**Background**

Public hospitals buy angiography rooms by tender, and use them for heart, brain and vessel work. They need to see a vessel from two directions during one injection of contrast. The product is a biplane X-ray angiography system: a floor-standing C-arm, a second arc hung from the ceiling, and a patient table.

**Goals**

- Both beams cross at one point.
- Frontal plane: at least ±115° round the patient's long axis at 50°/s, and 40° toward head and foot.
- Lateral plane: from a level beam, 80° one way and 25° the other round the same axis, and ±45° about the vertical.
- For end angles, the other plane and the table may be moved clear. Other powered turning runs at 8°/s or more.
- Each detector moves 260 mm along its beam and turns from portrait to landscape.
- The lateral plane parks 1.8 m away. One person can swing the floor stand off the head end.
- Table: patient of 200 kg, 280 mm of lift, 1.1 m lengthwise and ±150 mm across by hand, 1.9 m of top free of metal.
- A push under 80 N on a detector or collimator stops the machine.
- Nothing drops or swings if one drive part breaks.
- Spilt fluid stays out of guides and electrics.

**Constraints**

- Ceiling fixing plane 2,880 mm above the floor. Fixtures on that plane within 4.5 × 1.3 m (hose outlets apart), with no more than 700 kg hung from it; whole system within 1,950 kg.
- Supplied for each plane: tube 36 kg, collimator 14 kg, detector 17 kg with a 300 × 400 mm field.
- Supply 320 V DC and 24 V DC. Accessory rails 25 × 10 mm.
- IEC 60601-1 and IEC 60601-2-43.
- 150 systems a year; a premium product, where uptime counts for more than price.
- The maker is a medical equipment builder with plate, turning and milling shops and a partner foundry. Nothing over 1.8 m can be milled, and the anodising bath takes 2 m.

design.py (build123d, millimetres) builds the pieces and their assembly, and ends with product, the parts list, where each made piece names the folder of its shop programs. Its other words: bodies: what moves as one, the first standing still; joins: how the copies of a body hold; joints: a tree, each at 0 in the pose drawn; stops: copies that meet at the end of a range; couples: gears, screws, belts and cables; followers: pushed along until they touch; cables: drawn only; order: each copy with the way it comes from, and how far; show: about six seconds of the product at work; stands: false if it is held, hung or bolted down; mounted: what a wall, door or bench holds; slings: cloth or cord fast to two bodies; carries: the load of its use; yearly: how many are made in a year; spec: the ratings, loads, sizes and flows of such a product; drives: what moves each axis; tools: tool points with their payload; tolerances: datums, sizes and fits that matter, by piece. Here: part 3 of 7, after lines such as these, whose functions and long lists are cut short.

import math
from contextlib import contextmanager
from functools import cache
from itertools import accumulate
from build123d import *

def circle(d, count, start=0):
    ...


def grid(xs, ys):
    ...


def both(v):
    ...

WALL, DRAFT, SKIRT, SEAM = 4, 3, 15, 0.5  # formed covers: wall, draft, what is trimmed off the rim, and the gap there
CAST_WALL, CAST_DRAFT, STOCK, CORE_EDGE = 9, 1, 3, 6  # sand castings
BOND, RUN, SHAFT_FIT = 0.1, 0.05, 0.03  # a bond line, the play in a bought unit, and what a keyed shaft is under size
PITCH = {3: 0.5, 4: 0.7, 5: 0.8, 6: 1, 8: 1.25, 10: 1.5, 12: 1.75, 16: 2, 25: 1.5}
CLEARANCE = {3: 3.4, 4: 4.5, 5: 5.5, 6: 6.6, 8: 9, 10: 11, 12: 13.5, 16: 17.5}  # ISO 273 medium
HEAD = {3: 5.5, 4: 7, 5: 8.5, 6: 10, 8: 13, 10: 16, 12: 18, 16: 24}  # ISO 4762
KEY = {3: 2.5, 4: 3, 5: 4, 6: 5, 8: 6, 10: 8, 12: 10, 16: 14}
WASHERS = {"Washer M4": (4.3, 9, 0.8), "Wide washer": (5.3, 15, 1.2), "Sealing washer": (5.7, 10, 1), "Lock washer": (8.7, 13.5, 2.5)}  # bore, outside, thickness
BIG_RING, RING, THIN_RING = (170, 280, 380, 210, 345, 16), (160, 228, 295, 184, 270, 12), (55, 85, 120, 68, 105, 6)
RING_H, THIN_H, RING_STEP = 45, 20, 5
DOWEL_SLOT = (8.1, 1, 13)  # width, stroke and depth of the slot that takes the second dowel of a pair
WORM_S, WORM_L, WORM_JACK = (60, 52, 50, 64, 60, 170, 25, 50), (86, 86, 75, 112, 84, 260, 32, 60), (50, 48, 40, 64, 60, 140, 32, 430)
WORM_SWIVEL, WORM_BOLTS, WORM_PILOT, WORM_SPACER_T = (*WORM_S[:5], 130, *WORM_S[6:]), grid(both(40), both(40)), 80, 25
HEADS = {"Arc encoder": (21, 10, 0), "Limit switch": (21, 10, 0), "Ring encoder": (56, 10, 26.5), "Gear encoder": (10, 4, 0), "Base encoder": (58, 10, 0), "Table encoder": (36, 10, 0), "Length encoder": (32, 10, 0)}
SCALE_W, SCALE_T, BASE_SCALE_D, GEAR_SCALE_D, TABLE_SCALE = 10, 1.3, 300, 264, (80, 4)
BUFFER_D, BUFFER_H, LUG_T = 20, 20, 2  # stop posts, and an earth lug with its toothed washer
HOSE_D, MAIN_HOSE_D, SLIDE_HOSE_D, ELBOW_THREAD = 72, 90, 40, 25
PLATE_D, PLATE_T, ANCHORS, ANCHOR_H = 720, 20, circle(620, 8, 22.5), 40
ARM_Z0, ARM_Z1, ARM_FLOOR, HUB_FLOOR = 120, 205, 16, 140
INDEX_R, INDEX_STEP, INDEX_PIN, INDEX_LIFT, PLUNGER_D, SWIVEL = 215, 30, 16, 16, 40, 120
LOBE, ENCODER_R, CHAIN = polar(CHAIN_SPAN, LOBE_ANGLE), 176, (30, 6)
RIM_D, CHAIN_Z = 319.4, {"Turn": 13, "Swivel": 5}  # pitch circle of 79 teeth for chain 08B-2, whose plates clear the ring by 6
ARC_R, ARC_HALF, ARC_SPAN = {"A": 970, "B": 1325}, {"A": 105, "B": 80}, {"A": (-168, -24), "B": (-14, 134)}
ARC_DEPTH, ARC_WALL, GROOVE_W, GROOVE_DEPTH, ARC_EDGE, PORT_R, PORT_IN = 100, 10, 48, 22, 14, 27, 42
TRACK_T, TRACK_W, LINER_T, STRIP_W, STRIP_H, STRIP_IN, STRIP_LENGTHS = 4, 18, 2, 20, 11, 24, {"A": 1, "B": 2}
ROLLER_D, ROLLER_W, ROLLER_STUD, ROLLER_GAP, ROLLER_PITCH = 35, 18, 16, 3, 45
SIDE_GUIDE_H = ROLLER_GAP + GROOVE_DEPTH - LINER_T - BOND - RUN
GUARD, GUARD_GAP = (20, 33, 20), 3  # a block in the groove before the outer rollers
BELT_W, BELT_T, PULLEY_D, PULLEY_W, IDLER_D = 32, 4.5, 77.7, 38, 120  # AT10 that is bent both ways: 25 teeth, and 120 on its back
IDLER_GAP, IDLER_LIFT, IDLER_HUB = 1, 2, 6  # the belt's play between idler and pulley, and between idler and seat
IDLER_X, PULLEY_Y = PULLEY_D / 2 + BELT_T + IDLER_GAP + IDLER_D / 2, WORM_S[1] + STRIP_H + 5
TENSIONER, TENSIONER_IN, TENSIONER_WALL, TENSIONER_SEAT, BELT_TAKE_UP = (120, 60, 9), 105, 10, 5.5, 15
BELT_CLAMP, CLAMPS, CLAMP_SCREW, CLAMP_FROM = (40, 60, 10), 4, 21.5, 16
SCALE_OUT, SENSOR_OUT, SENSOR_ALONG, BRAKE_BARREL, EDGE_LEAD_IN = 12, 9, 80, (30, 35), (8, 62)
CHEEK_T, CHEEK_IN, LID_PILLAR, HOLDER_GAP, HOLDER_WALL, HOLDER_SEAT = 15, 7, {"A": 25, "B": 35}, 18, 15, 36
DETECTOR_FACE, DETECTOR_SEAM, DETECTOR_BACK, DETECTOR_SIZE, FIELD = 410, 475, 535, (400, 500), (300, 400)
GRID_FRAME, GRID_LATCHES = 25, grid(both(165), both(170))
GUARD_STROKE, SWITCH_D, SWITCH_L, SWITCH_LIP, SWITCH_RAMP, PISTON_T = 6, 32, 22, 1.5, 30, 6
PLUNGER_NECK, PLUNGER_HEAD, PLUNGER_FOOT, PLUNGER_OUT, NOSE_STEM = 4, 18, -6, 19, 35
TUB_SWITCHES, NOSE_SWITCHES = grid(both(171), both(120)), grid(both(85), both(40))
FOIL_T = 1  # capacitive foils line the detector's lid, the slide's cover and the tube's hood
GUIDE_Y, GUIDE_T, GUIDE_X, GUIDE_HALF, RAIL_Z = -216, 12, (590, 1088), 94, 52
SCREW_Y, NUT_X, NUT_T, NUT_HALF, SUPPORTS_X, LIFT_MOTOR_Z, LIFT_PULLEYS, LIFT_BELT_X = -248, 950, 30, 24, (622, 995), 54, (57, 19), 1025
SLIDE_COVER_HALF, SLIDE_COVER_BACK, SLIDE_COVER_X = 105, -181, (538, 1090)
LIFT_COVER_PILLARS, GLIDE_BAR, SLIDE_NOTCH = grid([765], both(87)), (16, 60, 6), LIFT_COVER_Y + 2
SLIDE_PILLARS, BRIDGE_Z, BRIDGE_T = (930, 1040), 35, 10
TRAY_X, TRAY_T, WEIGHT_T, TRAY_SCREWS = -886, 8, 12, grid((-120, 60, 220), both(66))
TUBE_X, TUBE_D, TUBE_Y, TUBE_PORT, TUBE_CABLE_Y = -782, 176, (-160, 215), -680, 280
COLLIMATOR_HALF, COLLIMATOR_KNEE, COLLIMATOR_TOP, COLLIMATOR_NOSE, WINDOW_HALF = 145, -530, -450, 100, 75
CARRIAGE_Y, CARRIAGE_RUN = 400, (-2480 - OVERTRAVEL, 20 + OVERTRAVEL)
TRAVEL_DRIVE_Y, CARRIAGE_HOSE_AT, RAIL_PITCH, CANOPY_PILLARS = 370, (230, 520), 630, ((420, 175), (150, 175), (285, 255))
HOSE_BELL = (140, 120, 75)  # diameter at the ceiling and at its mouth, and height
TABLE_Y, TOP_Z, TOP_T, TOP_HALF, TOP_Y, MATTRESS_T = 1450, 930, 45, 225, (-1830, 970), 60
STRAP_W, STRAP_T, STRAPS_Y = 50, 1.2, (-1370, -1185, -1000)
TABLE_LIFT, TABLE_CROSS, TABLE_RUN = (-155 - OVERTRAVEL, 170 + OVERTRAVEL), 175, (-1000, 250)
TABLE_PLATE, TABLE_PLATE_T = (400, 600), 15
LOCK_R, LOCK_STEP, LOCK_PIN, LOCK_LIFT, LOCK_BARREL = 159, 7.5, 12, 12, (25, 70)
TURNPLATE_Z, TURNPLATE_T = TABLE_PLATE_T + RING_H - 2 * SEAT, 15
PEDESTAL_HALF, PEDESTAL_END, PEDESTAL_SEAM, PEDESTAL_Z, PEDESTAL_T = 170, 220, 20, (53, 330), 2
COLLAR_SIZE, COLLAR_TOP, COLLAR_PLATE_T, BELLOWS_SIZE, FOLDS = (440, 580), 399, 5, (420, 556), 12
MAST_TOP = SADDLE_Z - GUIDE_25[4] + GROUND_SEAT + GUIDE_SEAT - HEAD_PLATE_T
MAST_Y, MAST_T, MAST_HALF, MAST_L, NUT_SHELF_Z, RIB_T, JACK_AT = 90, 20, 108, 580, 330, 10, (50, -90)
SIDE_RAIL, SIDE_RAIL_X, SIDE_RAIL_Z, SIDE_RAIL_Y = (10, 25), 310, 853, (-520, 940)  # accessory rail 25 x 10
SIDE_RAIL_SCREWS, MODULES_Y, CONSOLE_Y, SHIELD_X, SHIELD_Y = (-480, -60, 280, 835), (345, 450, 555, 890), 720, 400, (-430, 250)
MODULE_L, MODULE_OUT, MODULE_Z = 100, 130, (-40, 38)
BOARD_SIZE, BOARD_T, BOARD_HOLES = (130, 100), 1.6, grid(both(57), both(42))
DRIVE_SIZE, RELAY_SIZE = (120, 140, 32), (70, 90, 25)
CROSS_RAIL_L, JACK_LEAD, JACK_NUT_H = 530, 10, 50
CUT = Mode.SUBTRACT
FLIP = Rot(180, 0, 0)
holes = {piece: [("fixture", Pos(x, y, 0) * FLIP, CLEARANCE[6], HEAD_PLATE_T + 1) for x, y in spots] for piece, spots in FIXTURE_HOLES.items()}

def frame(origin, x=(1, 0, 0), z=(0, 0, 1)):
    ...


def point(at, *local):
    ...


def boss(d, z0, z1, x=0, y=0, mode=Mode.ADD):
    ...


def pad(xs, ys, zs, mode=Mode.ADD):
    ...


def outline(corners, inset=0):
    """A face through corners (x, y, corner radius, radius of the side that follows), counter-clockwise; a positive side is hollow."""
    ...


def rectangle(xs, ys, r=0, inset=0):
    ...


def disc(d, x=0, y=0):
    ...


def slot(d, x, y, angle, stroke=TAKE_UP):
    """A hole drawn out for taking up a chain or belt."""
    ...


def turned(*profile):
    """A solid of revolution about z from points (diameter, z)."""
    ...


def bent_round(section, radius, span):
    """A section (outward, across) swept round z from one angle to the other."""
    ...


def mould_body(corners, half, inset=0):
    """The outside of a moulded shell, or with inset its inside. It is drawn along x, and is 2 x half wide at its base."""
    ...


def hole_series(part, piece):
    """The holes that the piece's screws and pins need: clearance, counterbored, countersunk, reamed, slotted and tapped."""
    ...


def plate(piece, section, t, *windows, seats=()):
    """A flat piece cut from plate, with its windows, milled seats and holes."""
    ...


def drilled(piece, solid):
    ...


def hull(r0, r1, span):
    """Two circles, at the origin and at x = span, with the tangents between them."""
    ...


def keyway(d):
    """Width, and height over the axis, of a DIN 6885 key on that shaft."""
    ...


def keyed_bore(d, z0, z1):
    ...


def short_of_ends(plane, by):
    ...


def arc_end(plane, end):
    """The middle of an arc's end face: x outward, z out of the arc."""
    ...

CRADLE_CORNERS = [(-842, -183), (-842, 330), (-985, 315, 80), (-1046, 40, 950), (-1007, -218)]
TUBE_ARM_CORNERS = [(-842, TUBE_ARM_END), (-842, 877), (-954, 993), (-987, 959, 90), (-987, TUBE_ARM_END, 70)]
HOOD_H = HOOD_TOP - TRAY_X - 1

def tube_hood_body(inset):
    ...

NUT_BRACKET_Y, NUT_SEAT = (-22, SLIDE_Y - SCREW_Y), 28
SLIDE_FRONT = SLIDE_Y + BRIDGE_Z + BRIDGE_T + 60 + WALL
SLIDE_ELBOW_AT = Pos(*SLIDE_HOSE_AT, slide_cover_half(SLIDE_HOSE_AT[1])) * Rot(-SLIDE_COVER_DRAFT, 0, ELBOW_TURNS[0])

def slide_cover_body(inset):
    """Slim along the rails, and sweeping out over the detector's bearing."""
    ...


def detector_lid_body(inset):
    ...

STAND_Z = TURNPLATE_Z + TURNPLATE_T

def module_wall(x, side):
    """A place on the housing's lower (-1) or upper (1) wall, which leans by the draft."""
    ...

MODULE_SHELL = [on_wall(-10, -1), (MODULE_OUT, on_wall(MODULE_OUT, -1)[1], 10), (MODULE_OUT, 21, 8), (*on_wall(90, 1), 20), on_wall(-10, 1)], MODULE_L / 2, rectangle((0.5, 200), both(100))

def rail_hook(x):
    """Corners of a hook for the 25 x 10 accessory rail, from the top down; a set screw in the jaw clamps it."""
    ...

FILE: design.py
def make_buffer():
    return turned((0, -8), (8, -8), (8, 0), (BUFFER_D, 0), (BUFFER_D, BUFFER_H, 2), (0, BUFFER_H))


def make_ring(piece, size, outer, low, height=RING_H, teeth_z=None):
    """One ring of a crossed-roller slewing ring. The low ring stands on z = 0, and the other one a step higher. Sprocket teeth are drawn as a rim out to their pitch circle"""
    bore, race, outside = size[:3]
    z0, z1 = (0, height - RING_STEP) if low else (RING_STEP, height)
    play = RUN if outer else 0
    way = [(race + 2 * play, z0), (race + 2 * play, 0.38 * height - play), (race + height / 4 + 2 * play, 0.38 * height - play),
           (race + height / 4 + 2 * play, 0.62 * height + play), (race + 2 * play, 0.62 * height + play), (race + 2 * play, z1)]
    rim = [(outside, teeth_z + CHAIN[0]), (RIM_D, teeth_z + CHAIN[0]), (RIM_D, teeth_z), (outside, teeth_z)] if teeth_z else []
    return drilled(piece, turned(*way, (outside if outer else bore, z1), *rim, (outside if outer else bore, z0)))


def servo(square, length):
    """A servo motor along +z: flange, stator, brake, encoder cap and one plug."""
    extrude(rectangle(both(square / 2), both(square / 2), square / 12), 0.1 * length)
    extrude(rectangle(both(square / 2), both(square / 2), square / 4), 0.58 * length)
    for d, end in ((square - 4, 0.77), (square - 12, 0.91), (16, 1)):
        boss(d, 0.5 * length, end * length)


def worm_wheel(size, play=0):
    foot, thick, d, reach = size[1], size[3], size[6] - SHAFT_FIT, size[7]
    return turned((0, 8 - play), (d + 2 * play, 8 - play), (d + 2 * play, 0.35 * thick - play), (1.1 * foot + 2 * play, 0.35 * thick - play), (1.1 * foot + 2 * play, 0.65 * thick + play),
                  (d + 2 * play, 0.65 * thick + play), (d + 2 * play, thick + reach - 1), (d - 2, thick + reach), (0, thick + reach))


def make_worm_case(piece, size, ears=False, pilot=0):
    half, foot, worm, thick, square, length, _, _ = size
    with BuildPart() as part:
        extrude(rectangle(both(half), (-foot, worm + square / 2 + 2), 10), thick)
        chamfer(part.faces().sort_by(Axis.Z)[0].edges(), 7)
        with BuildPart(mode=Mode.PRIVATE) as motor:
            servo(square, length)
        with Locations(frame((half, worm, thick / 2), (0, 1, 0), (1, 0, 0))):
            add(motor.part)
        if ears:
            extrude(rectangle(both(half), (-foot - 18, worm + square / 2 + 20), 6), 10)
        if pilot:
            boss(pilot - SHAFT_FIT, thick, thick + 4)
        add(worm_wheel(size, RUN), mode=CUT)
        hole_series(part, piece)
    return part.part


def shaft_key(d, z0, z1):
    pad((0, keyway(d)[1] - 0.3), both(keyway(d)[0] / 2 - 0.02), (z0, z1))


def make_worm_shaft(size):
    with BuildPart() as part:
        add(worm_wheel(size))
        shaft_key(size[6], size[3] + 5, size[3] + size[7] - 3)
    return part.part

def make_jack_screw():
    """A collar at its end stops the nut."""
    with BuildPart() as part:
        add(worm_wheel(WORM_JACK))
        boss(44, NUT_SHELF_Z + JACK_NUT_H + TABLE_LIFT[1] - STAND_Z, WORM_JACK[3] + WORM_JACK[7] - 1)
    return part.part


def motor_rotor(size, play=0):
    _, _, square, _, _, d, reach = size
    return turned((0, -30 - play), (square / 2 + 2 * play, -30 - play), (square / 2 + 2 * play, play - 14), (d + 2 * play, play - 14), (d + 2 * play, reach), (0, reach))


def make_motor_case(piece, size):
    gearbox, stages, square, length, pilot, _, _ = size
    with BuildPart() as part:
        with BuildPart(mode=Mode.PRIVATE) as motor:
            servo(square, length)
        with Locations(Pos(0, 0, -stages) * FLIP):
            add(motor.part)
        if gearbox:
            boss(gearbox, -stages, 0)
        boss(pilot, 0, 2.5)
        add(motor_rotor(size, RUN), mode=CUT)
        hole_series(part, piece)
    return part.part


def make_motor_shaft(size):
    with BuildPart() as part:
        add(motor_rotor(size))
        shaft_key(size[5], 6, size[6] - 1)
    return part.part


def make_pulley(piece, d, width, bore, flange=None):
    """A pulley or sprocket, with a flange at that height. It is drawn at its belt's seat, without teeth"""
    with BuildPart() as part:
        boss(d, 0, width)
        if flange is not None:
            boss(d + 4, flange, flange + 1)
        keyed_bore(bore, -1, width + 1) if bore < 30 else boss(bore, -1, width + 1, mode=CUT)
        hole_series(part, piece)
    return part.part


def make_belt(wheels, span, width, t):
    """A belt, or a chain outside its pitch line, drawn as a band"""
    big, small = wheels[0] / 2 + RUN, wheels[1] / 2 + RUN
    with BuildPart() as part:
        extrude(hull(big + t, small + t, span) - hull(big, small, span), width)
    return part.part


def make_arc_belt(plane):
    clamped, drawn = short_of_ends(plane, CLAMP_FROM - 2), short_of_ends(plane, TENSIONER_IN - TENSIONER[0] / 2 - 2)
    span = (drawn[0], clamped[1]) if plane == "A" else (clamped[0], drawn[1])
    return bent_round(rectangle((RUN, BELT_T), both(BELT_W / 2)), ARC_R[plane] + ARC_DEPTH / 2, span)


RAIL_BELT_Y = (CARRIAGE_Y + TRAVEL_DRIVE_Y + CARRIAGE_RUN[0] - 320, CARRIAGE_Y + TRAVEL_DRIVE_Y + CARRIAGE_RUN[1] + 320)


def make_rail_belt():
    with BuildPart() as part:
        pad(RAIL_BELT_Y, (0, BELT_T), both(BELT_W / 2))
    return part.part


IDLER_Y = BELT_T + IDLER_LIFT + IDLER_D / 2


def make_belt_bight():
    """Where the belt leaves its seat: under one idler, over the pulley and under the other idler. It travels along the belt, so the belt is also drawn lying under it"""
    band = rectangle((RUN, BELT_T - RUN), both(BELT_W / 2))
    apart, radii = math.hypot(IDLER_X, PULLEY_Y - IDLER_Y), IDLER_X - IDLER_GAP
    lean = math.degrees(math.acos(radii / apart) - math.atan2(PULLEY_Y - IDLER_Y, IDLER_X))
    with BuildPart() as part:
        with Locations((0, PULLEY_Y, 0)):
            add(bent_round(band, PULLEY_D / 2, (lean, 180 - lean)))
        for side, span in ((1, (180 + lean, 245)), (-1, (-65, -lean))):
            with Locations(Pos(0, PULLEY_Y, 0) * Rot(0, 0, side * lean)):
                pad((side * (PULLEY_D / 2 + RUN), side * (PULLEY_D / 2 + BELT_T - RUN)), (-math.sqrt(apart**2 - radii**2), 0), both(BELT_W / 2))
            with Locations((side * IDLER_X, IDLER_Y, 0)):
                add(bent_round(band, IDLER_D / 2, span))
    return part.part


def make_belt_clamp():
    """It grips four teeth between its cap and a toothed base, and is screwed down beside the belt. Cap and base are drawn as one"""
    length, width, height = BELT_CLAMP
    with BuildPart() as part:
        pad(both(length / 2 - 0.5), both(width / 2), (0, height))
        chamfer(part.faces().sort_by(Axis.Z)[-1].edges().filter_by(Axis.Y), 4)
        pad(both(length), both(BELT_W / 2 + BOND), (0, BELT_T), CUT)
        hole_series(part, "Belt clamp")
    return part.part


TENSIONER_PIN = TENSIONER[0] / 2 - TENSIONER_WALL - BELT_TAKE_UP / 2 - 4


def make_belt_tensioner():
    """It grips twelve teeth. Two jack screws in its +x end bear on pins in the seat and draw it that way; it is then screwed down through its slots. Cap and base are drawn as one"""
    length, width, height = TENSIONER
    with BuildPart() as part:
        pad(both(length / 2), both(width / 2), (0, height))
        pad(both(length), both(BELT_W / 2 + BOND), (0, BELT_T), CUT)
        for y in both(CLAMP_SCREW):
            for d, x, z in ((8.2, TENSIONER_PIN, 0), (CLEARANCE[6], 0, 0), (12, 0, TENSIONER_SEAT)):
                extrude(Pos(0, 0, z) * slot(d, x, y, 0, BELT_TAKE_UP), height, mode=CUT)
        hole_series(part, "Belt tensioner")
    return part.part


def make_idler():
    top = PULLEY_W + IDLER_HUB
    return turned((12.2, 0), (26, 0), (26, 1), (IDLER_D, 1), (IDLER_D, PULLEY_W - 1), (26, PULLEY_W - 1), (26, top), (12.2, top))


def make_track_roller():
    """Its stud is 0.5 eccentric, which sets it against its track; it is drawn concentric, in its set place"""
    return turned((0, -32), (ROLLER_STUD - 2, -32), (ROLLER_STUD, -31), (ROLLER_STUD, -15), (ROLLER_STUD - 0.04, -15), (ROLLER_STUD - 0.04, 0), (27, 0), (27, 2.5),
                  (ROLLER_D, 2.5, 0.6), (ROLLER_D, 2.5 + ROLLER_W, 0.6), (0, 2.5 + ROLLER_W))


def make_side_roller():
    """It is set to the groove's floor by shims under its plate, which are drawn as part of it"""
    with BuildPart() as part:
        extrude(rectangle(both(23), both(12), 4), 8)
        pad(both(7), both(11), (8, 17))
        extrude(Plane.XZ * disc(20, 0, SIDE_GUIDE_H - 10), 6, both=True)
        hole_series(part, "Side roller")
    return part.part


def make_sensor(piece):
    height, foot, nose = HEADS[piece]
    with BuildPart() as part:
        extrude(rectangle(both(20), both(8), 2), foot)
        pad(both(9), both(8), (foot, height))
        if nose:
            pad(both(9), (0, nose), (height - SCALE_W, height))
        hole_series(part, piece)
    return part.part


def make_rim_scale():
    inside, outside = RING[2] + BOND, RING[2] + 2 * SCALE_T
    return turned((inside, 0), (outside, 0), (outside, SCALE_W), (inside, SCALE_W))


def make_face_scale(d, t=SCALE_T):
    return turned((d - SCALE_W, 0), (d + SCALE_W, 0), (d + SCALE_W, t), (d - SCALE_W, t))


def make_straight_scale(length):
    with BuildPart() as part:
        pad(both(length / 2), both(SCALE_W / 2), (0, SCALE_T))
    return part.part


def make_arc_scale(plane):
    """It lies on the groove's floor, beside the side rollers' track and under the ends of the track rollers."""
    return bent_round(rectangle(both(SCALE_W / 2), (0, SCALE_T)), ARC_R[plane] + SCALE_OUT, short_of_ends(plane, 200))


def make_track_brake():
    """Springs wedge its two shoes against the tracks, so that the arc is held without belt or gearbox. It is drawn released"""
    with BuildPart() as part:
        pad(both(45), both(15), (0, GUARD[2]))
        pad(both(15), both(ROLLER_D / 2), (5, GUARD[2]))
        boss(BRAKE_BARREL[0], -BRAKE_BARREL[1], 0)
        hole_series(part, "Track brake")
    return part.part


SWITCH_MOUTH, SWITCH_BORE = PLUNGER_NECK + 2 * GUARD_STROKE, PLUNGER_HEAD + 2 * GUARD_STROKE


def switch_cone(d):
    """The height of the seat at that diameter; the switch's mouth is at z = 0."""
    return -SWITCH_LIP - (d - SWITCH_MOUTH) / 2 * math.tan(math.radians(SWITCH_RAMP))


def make_guard_plunger():
    head = [(d, switch_cone(d)) for d in (PLUNGER_HEAD, SWITCH_MOUTH)]
    return drilled("Guard plunger", turned((0, PLUNGER_FOOT), (PLUNGER_HEAD, PLUNGER_FOOT), *head, (PLUNGER_NECK, -SWITCH_LIP), (PLUNGER_NECK, GUARD_STROKE + 0.5),
                                           (8, GUARD_STROKE + 0.5), (8, PLUNGER_OUT), (0, PLUNGER_OUT)))


def make_guard_piston():
    return turned((0, PLUNGER_FOOT - PISTON_T), (SWITCH_BORE, PLUNGER_FOOT - PISTON_T), (SWITCH_BORE, PLUNGER_FOOT), (0, PLUNGER_FOOT))


def make_guard_switch():
    bore, floor = SWITCH_BORE + 2 * RUN, PLUNGER_FOOT - PISTON_T - GUARD_STROKE
    return turned((0, -SWITCH_L - 8), (8, -SWITCH_L - 8), (8, -SWITCH_L), (SWITCH_D, -SWITCH_L), (SWITCH_D, 0), (SWITCH_MOUTH, 0), (SWITCH_MOUTH, -SWITCH_LIP),
                  (bore, switch_cone(bore)), (bore, floor), (0, floor))


def foil(body, xs, ys, zs, windows=()):
    """A sensor foil on a cover's inside, with round windows (place, diameter). Its gores and its evaluator are drawn as one sheet"""
    with BuildPart() as part:
        add(body(WALL + BOND))
        add(body(WALL + BOND + FOIL_T), mode=CUT)
        pad(xs, ys, zs, Mode.INTERSECT)
        for at, d in windows:
            with Locations(at):
                boss(d, -10, 10, mode=CUT)
    return part.part


KEYPADS = [Rot(0, 0, turn) * frame((size / 2, 0, -SKIRT), (0, 1, 0), (1, 0, 0)) * Rot(-DRAFT, 0, 0) * Pos(0, SKIRT + 22, 0)
           for turn, size in ((0, DETECTOR_SIZE[0]), (90, DETECTOR_SIZE[1]), (-90, DETECTOR_SIZE[1]))]


def make_lid_foil():
    top = DETECTOR_BACK - DETECTOR_SEAM
    windows = [(Pos(0, 0, top), 110), *((Pos(*at, top), 22) for at in DETECTOR_POSTS), *((at, 14) for at in KEYPADS)]
    return foil(detector_lid_body, both(300), both(300), (2, top), windows)


def make_hood_foil():
    return foil(tube_hood_body, both(400), both(400), (TRAY_T + 4, HOOD_H - 12))


def make_slide_foil():
    windows = [(SLIDE_ELBOW_AT, 44), *((frame((x, SLIDE_FRONT, 0), z=(0, 1, 0)), 16) for x in SLIDE_PILLARS)]
    return foil(slide_cover_body, (SLIDE_COVER_X[0] + 3, 1200), (SLIDE_NOTCH + 3, 200), both(200), windows)


def make_edge_strip(plane):
    return bent_round(rectangle((BOND, STRIP_H), both(STRIP_W / 2), 3), ARC_R[plane] + ARC_DEPTH / 2, short_of_ends(plane, 2))


def make_end_edge_strip(plane):
    """The safety edge runs on round the back of the tube's casting."""
    corners, lean = (CRADLE_CORNERS, 0.8) if plane == "A" else (TUBE_ARM_CORNERS, 0.7)
    with BuildPart() as part:
        extrude(outline(corners, 1 - STRIP_H) - outline(corners, lean), STRIP_W / 2, both=True)
        pad((TRAY_X - 4, 0), both(1100), both(STRIP_W), CUT)
        with Locations(arc_end(plane, plane == "B")):
            pad(both(150), both(STRIP_W), (-60, 1), CUT)
    return part.part


def guide_section(size, play=0):
    w, h = size[0] / 2 + play, size[1] + play
    side = [(w, 0), (w, 0.45 * size[1] - play), (w - 2, 0.62 * size[1]), (w, 0.79 * size[1] + play), (w, h)]
    return Plane.YZ * outline(side + [(-y, z) for y, z in side[::-1]])


def make_guide_rail(piece, size, length):
    with BuildPart() as part:
        extrude(guide_section(size), length / 2, both=True)
        hole_series(part, piece)
    return part.part


def make_guide_block(piece, size):
    width, length, height = size[2:5]
    with BuildPart() as part:
        pad(both(length / 2), both(width / 2), (5, height))
        extrude(guide_section(size, RUN), length, both=True, mode=CUT)
        hole_series(part, piece)
    return part.part


def make_lead_screw():
    """A hexagon key in its front end winds the detector back by hand."""
    shoulder, top = SUPPORTS_X[0] + 20, LIFT_BELT_X + 16
    with BuildPart() as part:
        add(turned((0, SUPPORTS_X[0] + 2), (10, SUPPORTS_X[0] + 2), (10, shoulder + RUN), (16, shoulder + RUN), (16, SUPPORTS_X[1] - RUN), (10, SUPPORTS_X[1] - RUN),
                   (10, LIFT_BELT_X - 1), (8, LIFT_BELT_X - 1), (8, top), (0, top)))
        shaft_key(8, LIFT_BELT_X + 1, top - 1)
        with BuildSketch(Plane.XY.offset(SUPPORTS_X[0] + 2)):
            RegularPolygon(KEY[6] / 2, 6, major_radius=False)
        extrude(amount=8, mode=CUT)
    return part.part


def make_lead_nut():
    with BuildPart() as part:
        boss(48, -10, 0)
        pad(both(20), both(30), (-10, 0), Mode.INTERSECT)
        boss(NUT_SEAT - RUN, 0, NUT_T - 2)
        boss(16 + 2 * RUN, -10, NUT_T, mode=CUT)
        hole_series(part, "Lead nut")
    return part.part


def make_screw_support():
    height = GUIDE_Y - SCREW_Y
    with BuildPart() as part:
        extrude(outline([(-15, -15, 4), (height - 18, -15), (height - 18, -30), (height, -30), (height, 30), (height - 18, 30), (height - 18, 15), (-15, 15, 4)]), 20)
        boss(10 + RUN, 0, 20, mode=CUT)
        hole_series(part, "Screw support")
    return part.part


def make_jack_nut():
    bore = WORM_JACK[6] + 2 * RUN
    return drilled("Jack nut", turned((bore, -14), (80, -14), (80, 0), (50, 0), (50, JACK_NUT_H), (bore, JACK_NUT_H)))


def index_pin(play=0, lift=0):
    d = INDEX_PIN - 0.1 + 2 * play
    return turned((0, 6), (d - 3, 6), (d, 9), (d, 110), (26 + 2 * play, 110), (26 + 2 * play, 150 + lift), (0, 150 + lift))


def make_index_plunger():
    with BuildPart() as part:
        boss(PLUNGER_D - RUN, PLATE_T + 6, ARM_Z1 + 45)
        extrude(Pos(0, 0, ARM_Z1) * rectangle(both(22), both(38), 8), 8)
        add(index_pin(RUN, INDEX_LIFT), mode=CUT)
        hole_series(part, "Index plunger")
    return part.part


def lock_pin(play=0, lift=0):
    d, tip = LOCK_PIN - 0.1 + 2 * play, TABLE_PLATE_T + 1 - LOCK_LIFT
    return turned((0, tip), (d - 3, tip), (d, tip + 2), (d, 80), (18 + 2 * play, 80), (18 + 2 * play, 105 + lift), (0, 105 + lift))


def make_table_lock():
    """A curved shoe guides the pin down to the table's plate; the solenoid stands on it."""
    with BuildPart() as part:
        with Locations((0, -LOCK_R, 0)):
            add(bent_round(rectangle(both(9.5), (TABLE_PLATE_T + 2, TURNPLATE_Z)), LOCK_R, (74, 106)))
        boss(LOCK_BARREL[0] - RUN, TURNPLATE_Z, TURNPLATE_Z + LOCK_BARREL[1])
        add(lock_pin(RUN, LOCK_LIFT), mode=CUT)
        hole_series(part, "Table lock")
    return part.part


TUBE_AXIS, PORT_Z = TUBE_X - TRAY_X - TRAY_T, TUBE_PORT - TRAY_X - TRAY_T
TUBE_FEET, HOOD_SCREWS = (-90, 150), grid(both(150), [0])


def make_x_ray_tube():
    """The lead-lined housing with its feet, beam port, two high-voltage sockets, the stator's plug and two coolant nipples."""
    with BuildPart() as part:
        with Locations(frame((0, 0, TUBE_AXIS), (0, 1, 0), (1, 0, 0))):
            add(turned((0, TUBE_Y[0]), (TUBE_D, TUBE_Y[0], 20), (TUBE_D, TUBE_Y[1], 20), (0, TUBE_Y[1])))
            for side in both(1):
                boss(44, TUBE_Y[1], TUBE_Y[1] + 12, side * 38, 12)
                boss(16, TUBE_Y[1], TUBE_Y[1] + 12, side * 14, -26)
            boss(20, TUBE_Y[1], TUBE_Y[1] + 12, 0, -52)
        pad(both(130), both(65), (TUBE_AXIS, PORT_Z))
        for x in TUBE_FEET:
            pad((x - 15, x + 15), both(115), (0, 12))
            pad((x - 15, x + 15), both(50), (12, 40))
        for x, y in HOOD_SCREWS:
            boss(16, TUBE_AXIS, PORT_Z, x, y)
        boss(60, PORT_Z - 15, PORT_Z, mode=CUT)
        hole_series(part, "X-ray tube")
    return part.part


COLLIMATOR_H = COLLIMATOR_TOP - 2 * WALL - GUARD_STROKE - 1 - TUBE_PORT
COLLIMATOR_SHOULDER = COLLIMATOR_TOP - WALL - NOSE_STEM - PLUNGER_OUT - SWITCH_L - TUBE_PORT


def make_collimator():
    with BuildPart() as part:
        pad(both(128), both(63), (0, 10))
        extrude(Pos(0, 0, 10) * rectangle(both(100), both(100), 25), COLLIMATOR_SHOULDER - 10)
        extrude(Pos(0, 0, COLLIMATOR_SHOULDER) * rectangle(both(68), both(80), 8), COLLIMATOR_H - COLLIMATOR_SHOULDER)
        hole_series(part, "Collimator")
    return part.part


def make_dose_chamber():
    return plate("Dose chamber", rectangle(both(WINDOW_HALF - 1), both(WINDOW_HALF - 1), 7), WALL)


def snap_stem(d, wall):
    """Corners of a stem that snaps into a hole of that diameter, from its tip up to z = 0."""
    return [(0, -wall - 5), (d - 0.6, -wall - 5), (d + 0.7, -wall - 0.1), (d - 0.1, -wall - 0.1), (d - 0.1, 0)]


def make_scatter_grid():
    """Its frame lies outside the field, and holds on the tub by four latches that are worked by hand."""
    with BuildPart() as part:
        extrude(rectangle(both(FIELD[0] / 2 + GRID_FRAME), both(FIELD[1] / 2 + GRID_FRAME), GRID_FRAME), WALL)
        chamfer(part.faces().sort_by(Axis.Z)[-1].edges(), 2)
        with Locations(*GRID_LATCHES):
            add(turned(*snap_stem(8, WALL), (0, 0)))
    return part.part


DETECTOR_POSTS, PANEL_Z = grid(both(140), both(190)), (2 * WALL + GUARD_STROKE, 84)
PANEL_LUG_Z = 2 * WALL + PLUNGER_OUT + SWITCH_L


def make_flat_detector():
    back = DETECTOR_BACK - DETECTOR_FACE
    with BuildPart() as part:
        for x, y in TUB_SWITCHES:
            pad((0, x + math.copysign(12, x)), (y - 14, y + 14), (PANEL_LUG_Z, PANEL_LUG_Z + 10))
        extrude(Pos(0, 0, PANEL_Z[0]) * rectangle(both(154), both(230), 30), PANEL_Z[1] - PANEL_Z[0])
        boss(100, PANEL_Z[1], back + 3)
        for x, y in DETECTOR_POSTS:
            boss(16, PANEL_Z[1], back - WALL, x, y)
        boss(16, back - 12, back + 3, mode=CUT)
        boss(12, PANEL_Z[1] + 4, back + 3, -18, 0, CUT)
        pad((-51, -18), both(8), (PANEL_Z[1], PANEL_Z[1] + 22), CUT)
        hole_series(part, "Flat detector")
    return part.part


def make_keypad():
    with BuildPart() as part:
        extrude(rectangle(both(50), both(11), 4), 1)
        with Locations(*((x, 0, 1) for x in (-36, -12, 12, 36))):
            Cylinder(7, 2)
    return part.part


def make_lamp(wall):
    return turned(*snap_stem(8, wall), (14, 0), (14, 3, 2.5), (0, 3))


def make_release_button():
    return turned(*snap_stem(16, PEDESTAL_T), (24, 0), (24, 4), (17, 4), (17, 7, 2), (0, 7))


def make_pedal_socket():
    return turned(*snap_stem(16, PEDESTAL_T), (24, 0), (24, 3), (18, 3), (18, 22), (10, 34), (0, 34))


def make_foot_switch():
    """Three pedals under one ridge: screening on either plane, and recording. They are drawn as one with it"""
    with BuildPart() as part:
        extrude(rectangle(both(150), both(90), 15), 8)
        extrude(Plane.YZ * outline([(40, 8), (85, 8), (85, 55, 10), (50, 55, 10)]), 140, both=True)
        for x in (-95, 0, 95):
            extrude(Plane.YZ.offset(x) * outline([(-80, 8), (50, 8), (50, 36), (-80, 20, 4)]), 38, both=True)
    return part.part


def make_hose_bell():
    wide, narrow, high = HOSE_BELL
    return turned((wide - 6, 0), (wide, 0), (narrow, high, 5), (MAIN_HOSE_D + 6, high), (MAIN_HOSE_D + 6, high - 3), (narrow - 5, high - 3, 2))


def make_arm_cap():
    return turned(*snap_stem(8, CAST_WALL), (12, 0), (12, 1.5, 1), (0, 1.5))


def make_hose_socket(piece, hose):
    return drilled(piece, turned((hose + 2, 0), (hose + 38, 0), (hose + 38, 6), (hose + 14, 6), (hose + 14, 35, 2), (hose + 2, 35)))


ELBOW_D, ELBOW_REACH, ELBOW_AXIS = SLIDE_HOSE_D + 6, 34, 27


def make_hose_elbow():
    """Its two halves close round the leads, so that no plug has to pass it. They are drawn as one"""
    with BuildPart() as part:
        boss(ELBOW_THREAD, -13, 0)
        boss(32, 0, 12)
        with Locations((0, 0, ELBOW_AXIS)):
            Sphere(ELBOW_D / 2 + 1)
        extrude(Plane.YZ * disc(ELBOW_D, 0, ELBOW_AXIS), ELBOW_REACH)
        boss(19, -13, ELBOW_AXIS, mode=CUT)
        extrude(Plane.YZ.offset(-6) * disc(SLIDE_HOSE_D - 8, 0, ELBOW_AXIS), ELBOW_REACH + 6, mode=CUT)
    return part.part


def make_servo_drive():
    w, h, t = DRIVE_SIZE
    with BuildPart() as part:
        pad(both(w / 2), both(h / 2), (0, 3))
        pad(both(w / 2), both(h / 2 - 14), (3, t - 8))
        with Locations(*((x, 0, t - 4) for x in range(-50, 51, 10))):
            Box(3, h - 28, 8)
        for x in both(35):
            pad((x - 16, x + 16), (h / 2 - 14, h / 2 - 2), (6, 20))
        hole_series(part, "Servo drive")
    return part.part


def make_module(piece, size):
    """A shut case with two ears."""
    w, h, t = size
    with BuildPart() as part:
        pad(both(w / 2), both(h / 2), (0, 3))
        extrude(rectangle(both(w / 2), both(h / 2 - 14), 3), t)
        hole_series(part, piece)
    return part.part


def make_terminal_block():
    with BuildPart() as part:
        pad(both(60), both(18), (0, 3))
        with Locations(*((x, 0, 15) for x in range(-42, 43, 7))):
            Box(6, 36, 24)
        hole_series(part, "Terminal block")
    return part.part


def make_bellows():
    """Half of the bellows; it is closed round the mast with a zip."""
    def fold(inset):
        x, y, r = BELLOWS_SIZE[0] / 2 - inset, BELLOWS_SIZE[1] / 2 - inset, 36 - inset
        return outline([(x, 0.2), (x, y, r), (-x, y, r), (-x, 0.2), (3 - x, 0.2), (3 - x, y - 3, r - 3), (x - 3, y - 3, r - 3), (x - 3, 0.2)])
    with BuildPart() as part:
        loft([Pos(0, 0, (MAST_TOP - COLLAR_TOP) * k / (2 * FOLDS)) * fold(2 if k % 2 else 26) for k in range(2 * FOLDS + 1)], ruled=True)
    return part.part


def top_plan(inset=0):
    head, neck = TOP_Y[0], TOP_Y[0] + 330
    side = [(120, head, 60), (120, neck - 80, 100), (TOP_HALF, neck + 60, 150), (TOP_HALF, TOP_Y[1], 25)]
    return outline(side + [(-x, y, r) for x, y, r in side[::-1]], inset)


def make_table_top():
    with BuildPart() as part:
        extrude(top_plan(), TOP_T)
        fillet(part.faces().sort_by(Axis.Z)[0].edges(), 18)
        hole_series(part, "Table top")
    return part.part


def make_mattress():
    with BuildPart() as part:
        extrude(top_plan(3), MATTRESS_T)
        fillet(part.faces().sort_by(Axis.Z)[-1].edges(), 18)
    return part.part


def make_mattress_strap():
    """It goes round the top and the mattress."""
    def loop(out):
        side = [(TOP_HALF + out, -TOP_T - out, 18 + out), (TOP_HALF + out, 1), (TOP_HALF - 3 + out, MATTRESS_T + out, 17 + out)]
        return outline(side + [(-p[0], *p[1:]) for p in side[::-1]])
    with BuildPart() as part:
        extrude(loop(STRAP_T) - loop(RUN), STRAP_W / 2, both=True)
    return part.part


def make_joystick():
    return turned((0, -32), (35, -32), (35.8, -8), (36.8, -3.1), (35.8, -3.1), (35.8, 0), (50, 0), (50, 3), (30, 14), (24, 16), (28, 68, 8), (0, 68))


def make_stop_button():
    return turned((0, -28), (20, -28), (20, -14), (22, -14), (22, 0), (28, 0), (28, 3), (18, 3), (18, 8), (32, 8), (32, 17, 6), (0, 17))


def make_button_nut():
    return turned((22, 0), (28, 0), (28, 6), (22, 6))


def make_cord_bush():
    return turned((7.2, -8), (12.2, -8), (13.7, -3.1), (12.9, -3.1), (12.9, 0), (17, 0), (17, 3), (7.2, 3))


OVERRIDE_AT = module_wall(45, 1) * Pos(0, 82, 0)


def make_override_button():
    return turned((0, -8), (16, -8), (16, 0), (24, 0), (24, 4), (17, 4), (17, 7, 2), (0, 7))


def make_console():
    with BuildPart() as part:
        add(mould_body(MODULE_SHELL[0], 108))
        pad((-20, 0), both(60), both(120), CUT)
        extrude(outline([(1, 0), *rail_hook(1)]), 40, both=True)
        extrude(module_wall(45, 1) * rectangle(both(36), (-85, 62), 4), -1, mode=CUT)
        extrude(OVERRIDE_AT * disc(8), MODULE_Z[0] - MODULE_Z[1], mode=CUT)
        hole_series(part, "Console")
    return part.part


SHIELD_OUT, SHIELD_WING, SHIELD_DROP = SHIELD_X - SIDE_RAIL_X - SIDE_RAIL[0], (-100, -300), 676
SHIELD_ARMS = (SHIELD_Y[0] + 40, SHIELD_Y[1] - 40)


def shield_plan(half):
    x, (y0, y1), (dx, dy) = SHIELD_OUT, SHIELD_Y, SHIELD_WING
    return outline([(x + dx + half, y0 + dy), (x + half, y0, 100 + half), (x + half, y1), (x - half, y1), (x - half, y0, 100 - half), (x + dx - half, y0 + dy)])


def make_shield_bar():
    with BuildPart() as part:
        extrude(shield_plan(8), 10, both=True)
        for y in SHIELD_ARMS:
            pad((0, SHIELD_OUT), (y - 15, y + 15), both(10))
        hole_series(part, "Shield bar")
    return part.part


def make_shield_curtain():
    with BuildPart() as part:
        extrude(Pos(0, 0, -10) * shield_plan(2), -SHIELD_DROP)
    return part.part


# ---------------------------------------------------------------- words for putting it together
UP, DOWN = (0, 0, 1), (0, 0, -1)
places, where, body_of, screw_sizes = {}, {}, {}, {}
joins, joints, drives, couples, followers, stops, slings, tools, mounted, order = ([] for _ in range(10))
benches = [order]


def toward(at, local=UP):
    return [round(v, 6) + 0 for v in ((at * Pos(*local)).position - at.position).normalized()]


def above(at, points, z=0):
    return [at * Pos(x, y, z) for x, y in points]


def below(at, points, z=0):
    return [at * Pos(x, y, z) * FLIP for x, y in points]


def place(piece, at, body):
    places.setdefault(piece, []).append(at)
    copy = f"{piece}-{len(places[piece])}"
    where[copy], body_of[copy] = at, body
    return copy


def put(copies, *moves):
    """A step of the order; its moves (direction, length) lead from the place outward."""
    path = [[round(v, 3) for v in spot] for spot in accumulate(Vector(way) * length for way, length in moves)]
    benches[-1].append({"put": list(copies), **({} if not benches[-1] else {"path": path} if moves[1:] else {"from": moves[0][0], "travel": moves[0][1]})})


def fit(piece, at, body, way=UP, travel=150):
    """Places a piece, and brings it in along one of its own axes."""
    copy = place(piece, at, body)
    put([copy], (toward(at, way), travel))
    return copy


def fit_unit(parts, way=UP, travel=150):
    """A bought unit: its fixed and its moving parts (piece, place, body) go in together."""
    copies = [place(*part) for part in parts]
    put(copies, (toward(parts[0][1], way), travel))
    return copies


@contextmanager
def group(name, *moves):
    """What is fitted inside is built aside, and then comes in by these moves (direction, length), from its place outward."""
    benches.append([])
    yield
    order.append({"group": name, "steps": benches.pop()})
    put(["@" + name], *moves)


def hole(copy, kind, at, d, depth):
    """Enters a hole in the piece of that copy, unless another copy has asked for it already."""
    local, known = where[copy].inverse() * at, holes.setdefault(copy.rsplit("-", 1)[0], [])
    for other_kind, other, other_d, other_depth in known:
        offset = (other.inverse() * local).position
        if (other_kind, other_d) == (kind, d) and math.hypot(offset.X, offset.Y) < 0.01 and -other_depth - 1.5 < offset.Z < 0.01:
            return
    known.append((kind, local, d, depth))


def tapped(copy, at, d, engaged):
    hole(copy, "tapped", at, d, math.ceil(engaged + 1.5 * PITCH[d] + 0.2))


def screws(kind, d, length, ats, through, into, sink=0, detour=None, nuts=False, washer=None, further=0):
    """Screws at these places pass the (copy, thickness) in turn, and go into the last copy, into nuts, or into the ceiling. A detour gives the moves that lead out of a hollow.
    Those that take no nut are set with thread-locking adhesive."""
    piece = f"{kind} M{d}x{length}"
    screw_sizes[piece], copies, raised = (kind, d, length), [], WASHERS[washer][2] if washer else 0
    if washer:
        put([place(washer, at, body_of[through[0][0]]) for at in ats], (toward(ats[0]), 10 + further))
    for k, at in enumerate(ats):
        depth, base = 0, into[k] if isinstance(into, list) else into
        for copy, thickness in through:
            if copy:
                hole(copy, "clearance", at * Pos(0, 0, -depth), CLEARANCE[d], thickness + 1)
            depth += thickness
        if sink:
            hole(through[0][0], "counterbore", at, HEAD[d] + 1.5, sink)
        if kind == "Sunk screw":
            hole(through[0][0], "countersunk", at, d, 0)
        if base and not base.startswith(("Pillar", "Bonded nut", "Insert")):
            tapped(base, at * Pos(0, 0, -depth), d, length + sink - raised - depth)
        copies.append(place(piece, at * Pos(0, 0, raised - sink), body_of[base or through[-1][0]]))
        if detour:
            put(copies[-1:], (toward(at), length + 5), *detour(at))
    if not detour:
        put(copies, (toward(ats[0]), length + sink + 5 + further))
    if nuts:
        put([place(f"Nut M{d}", at * Pos(0, 0, -depth) * FLIP, body_of[copies[0]]) for at in ats], (toward(ats[0], DOWN), 25))
    elif not into:
        mounted.extend(copies)


def set_screw(d, length, tip, hub, wall, gap=0):
    """A set screw in a hub of that wall; its tip bears on the shaft, across the gap."""
    piece = f"Set screw M{d}x{length}"
    screw_sizes[piece] = ("Set screw", d, length)
    hole(hub, "tapped", tip * Pos(0, 0, gap + wall), d, wall)
    fit(piece, tip * Pos(0, 0, length), body_of[hub], UP, gap + wall + 5)


def studs(piece, ats, base, d=8):
    """Bought parts that are screwed in by a stud of their own, 8 long."""
    for at in ats:
        tapped(base, at, d, 8)
    copies = [place(piece, at, body_of[base]) for at in ats]
    put(copies, (toward(ats[0]), 20))
    return copies


def on_pillars(piece, at, base, feet, length, wall=WALL, way=UP, travel=150, washer=None):
    """A cover or board on hexagon pillars."""
    rows = [feet] if len({tuple(toward(foot)) for foot in feet}) == 1 else [feet[:len(feet) // 2], feet[len(feet) // 2:]]
    pillars = [studs(f"Pillar M5x{length}", row, base, 5) if isinstance(base, str) else studs(f"Pillar M5x{length}", row, base[k], 5) for k, row in enumerate(rows)]
    copy = piece() if callable(piece) else fit(piece, at, body_of[pillars[0][0]], way, travel)
    for row, posts in zip(rows, pillars):
        screws("Button screw", 5, 12, [foot * Pos(0, 0, length + wall) for foot in row], [(copy, wall)], posts, washer=washer)
    return copy


def dowel(d, length, at, tight, depth):
    hole(tight, "reamed", at, d, depth + 1)
    joins.append([fit(f"Dowel {d}x{length}", at * Pos(0, 0, -depth), body_of[tight], UP, depth + 10), tight, "press"])
    return joins[-1][0]


def dowels(ats, tight):
    """Pins that locate the next piece; gives their places."""
    for at in ats:
        dowel(8, 24, at, tight, 12)
    return ats


def located(ring, pins):
    """A ring is ordered with a reamed hole for one dowel, and a radial slot for the other."""
    width, _, depth = DOWEL_SLOT
    hole(ring, "reamed", pins[0] * FLIP, 8, depth)
    hole(ring, "slotted", pins[1] * FLIP, width, depth)


reamed_together = []

def matched(copy, pins, base, thickness):
    """The dowels' holes go through the copy, and are reamed together with those of its base."""
    reamed_together.append([name.rsplit("-", 1)[0] for name in (base, copy)])
    for pin in pins:
        hole(copy, "reamed", pin * FLIP, 8, thickness + 2)


def anchored(piece, at, points, thickness):
    """A plate on studs that stand out of the floor."""
    anchors = [place("Anchor stud", foot, "floor") for foot in above(at, points)]
    put(anchors, (UP, 50))
    copy = fit(piece, at, "floor", UP, 60)
    mounted.extend([copy, *anchors])
    for top in above(at, points, thickness):
        hole(copy, "clearance", top, CLEARANCE[16], thickness + 1)
    put([place("Nut M16", top, "floor") for top in above(at, points, thickness)], (UP, 40))
    return copy


def joined(how, base, *copies):
    joins.extend([copy, base, how] for copy in copies)


def joint(name, kind, on, moves, at, span=None, axis=UP, **more):
    joints.append({"name": name, "type": kind, "on": on, "moves": moves, "at": point(at), "axis": toward(at, axis), **({"range": list(span)} if span else {}), **more})
    return name


def driven(name, motor, rated, peak, speed):
    drives.append({"joint": name, "by": motor[:2], "rated": rated, "peak": peak, "speed": speed, "brake": True})


def motor(piece, at, on, shaft, way=UP, travel=150, turn=0):
    """A motor's case and its output shaft, which is a body on a hinge of its own."""
    joint(shaft, "hinge", on, shaft, at)
    return fit_unit([(piece, at, on), (piece + " shaft", at * Rot(0, 0, turn), shaft)], way, travel)


def keyed(piece, at, body, shaft_d, outside_d, z, way=UP):
    """A wheel on a keyed shaft, with a set screw opposite the key."""
    wheel = fit(piece, at, body, way, 70)
    size = (4, 5) if shaft_d < 10 else (6, 8)
    set_screw(*size, at * frame((-shaft_d / 2, 0, z), UP, (-1, 0, 0)), wheel, (outside_d - shaft_d) / 2)
    return wheel


def slewing_ring(name, at, outer_body, inner_body, way=UP, travel=150):
    return fit_unit([(name + " outer", at, outer_body), (name + " inner", at, inner_body)], way, travel)


def bolt_circle(size, outer):
    return circle(size[4 if outer else 3], size[5], 180 / size[5])


def pin_circle(size, outer):
    return circle(size[4 if outer else 3], 2)


def sensor(piece, at, base, way=UP):
    copy, foot = fit(piece, at, body_of[base], way, 40), HEADS[piece][1]
    screws("Screw", 4, foot + 6, above(at, [(-15, 0), (15, 0)], foot), [(copy, foot)], base)
    return copy


def stuck(piece, at, *bases, way=UP, travel=30):
    """A scale, magnet or strip that is bonded on."""
    copy = fit(piece, at, body_of[bases[0]], way, travel)
    joins.extend([copy, base, "glue"] for base in bases)
    return copy


def guard_switches(name, base, seat, spots):
    """Four switches, screwed into the base. Their plungers give alike to every side, and the joint is the side to which the orbit swings"""
    units, shell = [], name + " cover"
    for k, spot in enumerate(above(seat, spots), 1):
        tapped(base, spot, 8, 8)
        at, slide = spot * Pos(0, 0, SWITCH_L), f"{name} piston {k}" if units else name
        switch, piston, plunger = fit_unit([("Guard switch", at, body_of[base]), ("Guard piston", at, slide), ("Guard plunger", at, shell)], UP, 100)
        at = at * Pos(0, 0, PLUNGER_FOOT)
        if units:
            followers.append({"joint": joint(slide, "slide", body_of[base], slide, at, (0, GUARD_STROKE), DOWN), "between": [piston, plunger], "toward": -1})
        else:
            joint(name, "slide", body_of[base], name, at, (0, GUARD_STROKE), DOWN, holds_by=[switch, piston])
            dip = round(GUARD_STROKE * math.tan(math.radians(SWITCH_RAMP)), 1)
            sideways = joint(name + " sideways", "slide", name, shell, at, both(GUARD_STROKE), (1, 0, 0), holds_by=[piston, plunger], after={name: dip})
            stops.extend({"joint": name, "at": end, "between": pair} for end, pair in ((0, [plunger, switch]), (GUARD_STROKE, [piston, switch])))
            stops.extend({"joint": sideways, "at": end, "between": [plunger, switch]} for end in both(GUARD_STROKE))
        units.append(plunger)
    return units


def guard_cover(piece, at, stems, height, travel):
    """A cover that is screwed to the switches' plungers, or to pillars on them."""
    shell = fit(piece, at, body_of[stems[0]], UP, travel)
    screws("Sunk screw", 4, 12, [where[stem] * Pos(0, 0, height + WALL) for stem in stems], [(shell, WALL)], stems)
    return shell


def lined_cover(name, piece, lining, at, body, travel):
    with group(name, (toward(at), travel)):
        shell = fit(piece, at, body)
        stuck(lining, at, shell, way=DOWN, travel=travel)
    return shell


def hose_socket(at, base, hose=HOSE_D, sheet=0):
    copy = fit("Hose socket" if hose == HOSE_D else "Main hose socket", at, body_of[base], UP, 60)
    heads = above(at, circle(hose + 26, 4, 45), 6)
    screws("Screw", 4, 12, heads, [(copy, 6), (base, sheet)], None, nuts=True) if sheet else screws("Screw", 4, 12, heads, [(copy, 6)], base)


earths = {}


def earth(at, base):
    """A link's own earth lug; no bearing serves as a conductor."""
    earths[body_of[base]] = fit("Earth lug", at, body_of[base], UP, 20)
    screws("Screw", 5, 10, [at * Pos(0, 0, LUG_T)], [(None, LUG_T)], base)


def module(piece, at, base, size=DRIVE_SIZE):
    screws("Screw", 4, 10, above(at, [(0, y) for y in both(size[1] / 2 - 7)], 3), [(fit(piece, at, body_of[base], UP, 60), 3)], base)


def input_board(at, base):
    on_pillars("Input board", at * Pos(0, 0, 15), base, above(at, BOARD_HOLES), 15, BOARD_T, UP, 60)


def electrics(base, panel, servo_drives, board, terminals, relay):
    for at in above(panel, servo_drives):
        module("Servo drive", at, base)
    module("Guard relay", panel * Pos(*relay, 0), base, RELAY_SIZE)
    input_board(panel * Pos(*board, 0), base)
    terminal_block(panel * Pos(*terminals, 0), base)


def terminal_block(at, base):
    screws("Screw", 4, 10, above(at, [(x, 0) for x in both(54)], 3), [(fit("Terminal block", at, body_of[base], UP, 60), 3)], base)


def linear_guide(name, size, rail_length, at, base, block_body, blocks, length, aside=(-180, -180), middle=0, way=UP):
    """A rail along x on its base, with its blocks, which are slid aside for the screws under them; gives the rail and the blocks."""
    rail, *carried = fit_unit([(name + " rail", at, body_of[base]), *((name + " block", at * Pos(x, 0, 0), block_body) for x in blocks)], way, 80)
    count = (rail_length - 25) // size[7] + 1
    fixings = [middle + size[7] * (k - (count - 1) / 2) for k in range(count)]
    for hidden in (False, True):
        row = [(x, 0) for x in fixings if hidden == any(abs(x - block) < size[3] / 2 + 6 for block in blocks)]
        screws("Screw", size[6], length, above(at, row, size[1]), [(rail, size[1])], base, size[6] + 2)
    benches[-1][-1]["aside"] = {block: [shift * v + 0 for v in toward(at, (1, 0, 0))] for block, shift in zip(carried, aside)}
    return rail, carried


def screw_blocks(size, blocks, onto, thickness, length, washer=None, kind="Screw", further=0):
    """The blocks come with blind threads, and the screws end short of their bottoms."""
    spots = grid(both(size[5] / 2), both(size[5] / 2))
    for block in blocks:
        for at in above(where[block], spots, size[4]):
            hole(block, "tapped", at, size[6], size[8])
        screws(kind, size[6], length, above(where[block], spots, size[4] + thickness), [(onto, thickness)], block, washer=washer, further=further)


def side_roller(at, base):
    screws("Screw", 5, 16, above(at, [(x, 0) for x in both(16)], 8), [(fit("Side roller", at, body_of[base], UP, 40), 8)], base)


def bogie(ats, side_at, base, thickness, guides=True):
    """Two stud rollers and, if it guides, a side roller between them; gives the rollers."""
    body = body_of[base]
    for at in ats:
        hole(base, "reamed", at, ROLLER_STUD, thickness + 1)
    rollers = [place("Track roller", at, body) for at in ats]
    put(rollers, (toward(side_at), 45))
    for piece, depth in [("Roller spacer", thickness)] * (thickness < CHEEK_T) + [("Roller nut", CHEEK_T)]:
        put([place(piece, at * Pos(0, 0, -depth) * FLIP, body) for at in ats], (toward(side_at, DOWN), 30))
    if guides:
        side_roller(side_at, base)
    return rollers


def idler_hubs(seat, z):
    return above(seat, grid(both(IDLER_X), [IDLER_Y]), z)


def belt_drive(gearmotor, post, seat, reach, on, shaft, base, thickness):
    """A worm gearmotor, its pulley and two idlers on a base that lies so far below the belt's middle; gives the motor and the pulley."""
    foot, through = seat * Pos(0, PULLEY_Y, -reach), [(base, thickness)]
    if post == "Long post":
        through.append((fit("Gearbox spacer", foot, on), WORM_SPACER_T))
    grip = sum(t for _, t in through)
    case = motor(gearmotor, foot * Pos(0, 0, grip - thickness), on, shaft)
    screws("Screw", 8, 5 * (grip // 5 + 3), below(foot, WORM_BOLTS, -thickness), through, case[0])
    pulley = keyed("Drive pulley", seat * Pos(0, PULLEY_Y, 1 - PULLEY_W / 2), shaft, WORM_S[6], PULLEY_D, PULLEY_W / 2 - 1)
    for hub in idler_hubs(seat, -reach):
        fit(post, hub, on)
        fit("Idler", hub * Pos(0, 0, reach - PULLEY_W / 2), on, UP, 50)
    top = PULLEY_W / 2 + IDLER_HUB
    if thickness == CHEEK_T:
        screws("Screw", 12, 150 if post == "Long post" else 120, idler_hubs(seat, top), [(None, reach + top)], base)
    else:
        screws("Screw", 12, 140, idler_hubs(seat, top), [(None, reach + top), (base, thickness)], None, nuts=True)
    fit("Belt bight", seat, on, UP, 60)
    return case, pulley


CLAMPS_IN = [CLAMP_FROM + BELT_CLAMP[0] * (k + 0.5) for k in range(CLAMPS)]


def clamp_belt(belt, ats, base):
    """Short clamps in a row follow a curved seat."""
    for at in ats:
        clamp = fit("Belt clamp", at, body_of[base], UP, 30)
        joined("clamp", belt, clamp)
        screws("Sunk screw", 6, 20, above(at, [(0, y) for y in both(CLAMP_SCREW)], BELT_CLAMP[2]), [(clamp, BELT_CLAMP[2])], base)


def tension_belt(belt, at, base):
    """The belt's other end is drawn along x; the tensioner stands at the middle of its stroke."""
    pins = above(at, grid([TENSIONER_PIN], both(CLAMP_SCREW)))
    for pin in pins:
        dowel(8, 18, pin, base, 10)
    tensioner = fit("Belt tensioner", at, body_of[base], UP, 30)
    joined("clamp", belt, tensioner)
    for pin in pins:
        set_screw(5, 25, pin * frame((4, 0, TENSIONER[2] / 2), UP, (1, 0, 0)), tensioner, TENSIONER_WALL, BELT_TAKE_UP / 2)
    screws("Button screw", 6, 16, above(at, grid([0], both(CLAMP_SCREW)), TENSIONER_SEAT), [(None, TENSIONER_SEAT)], base)
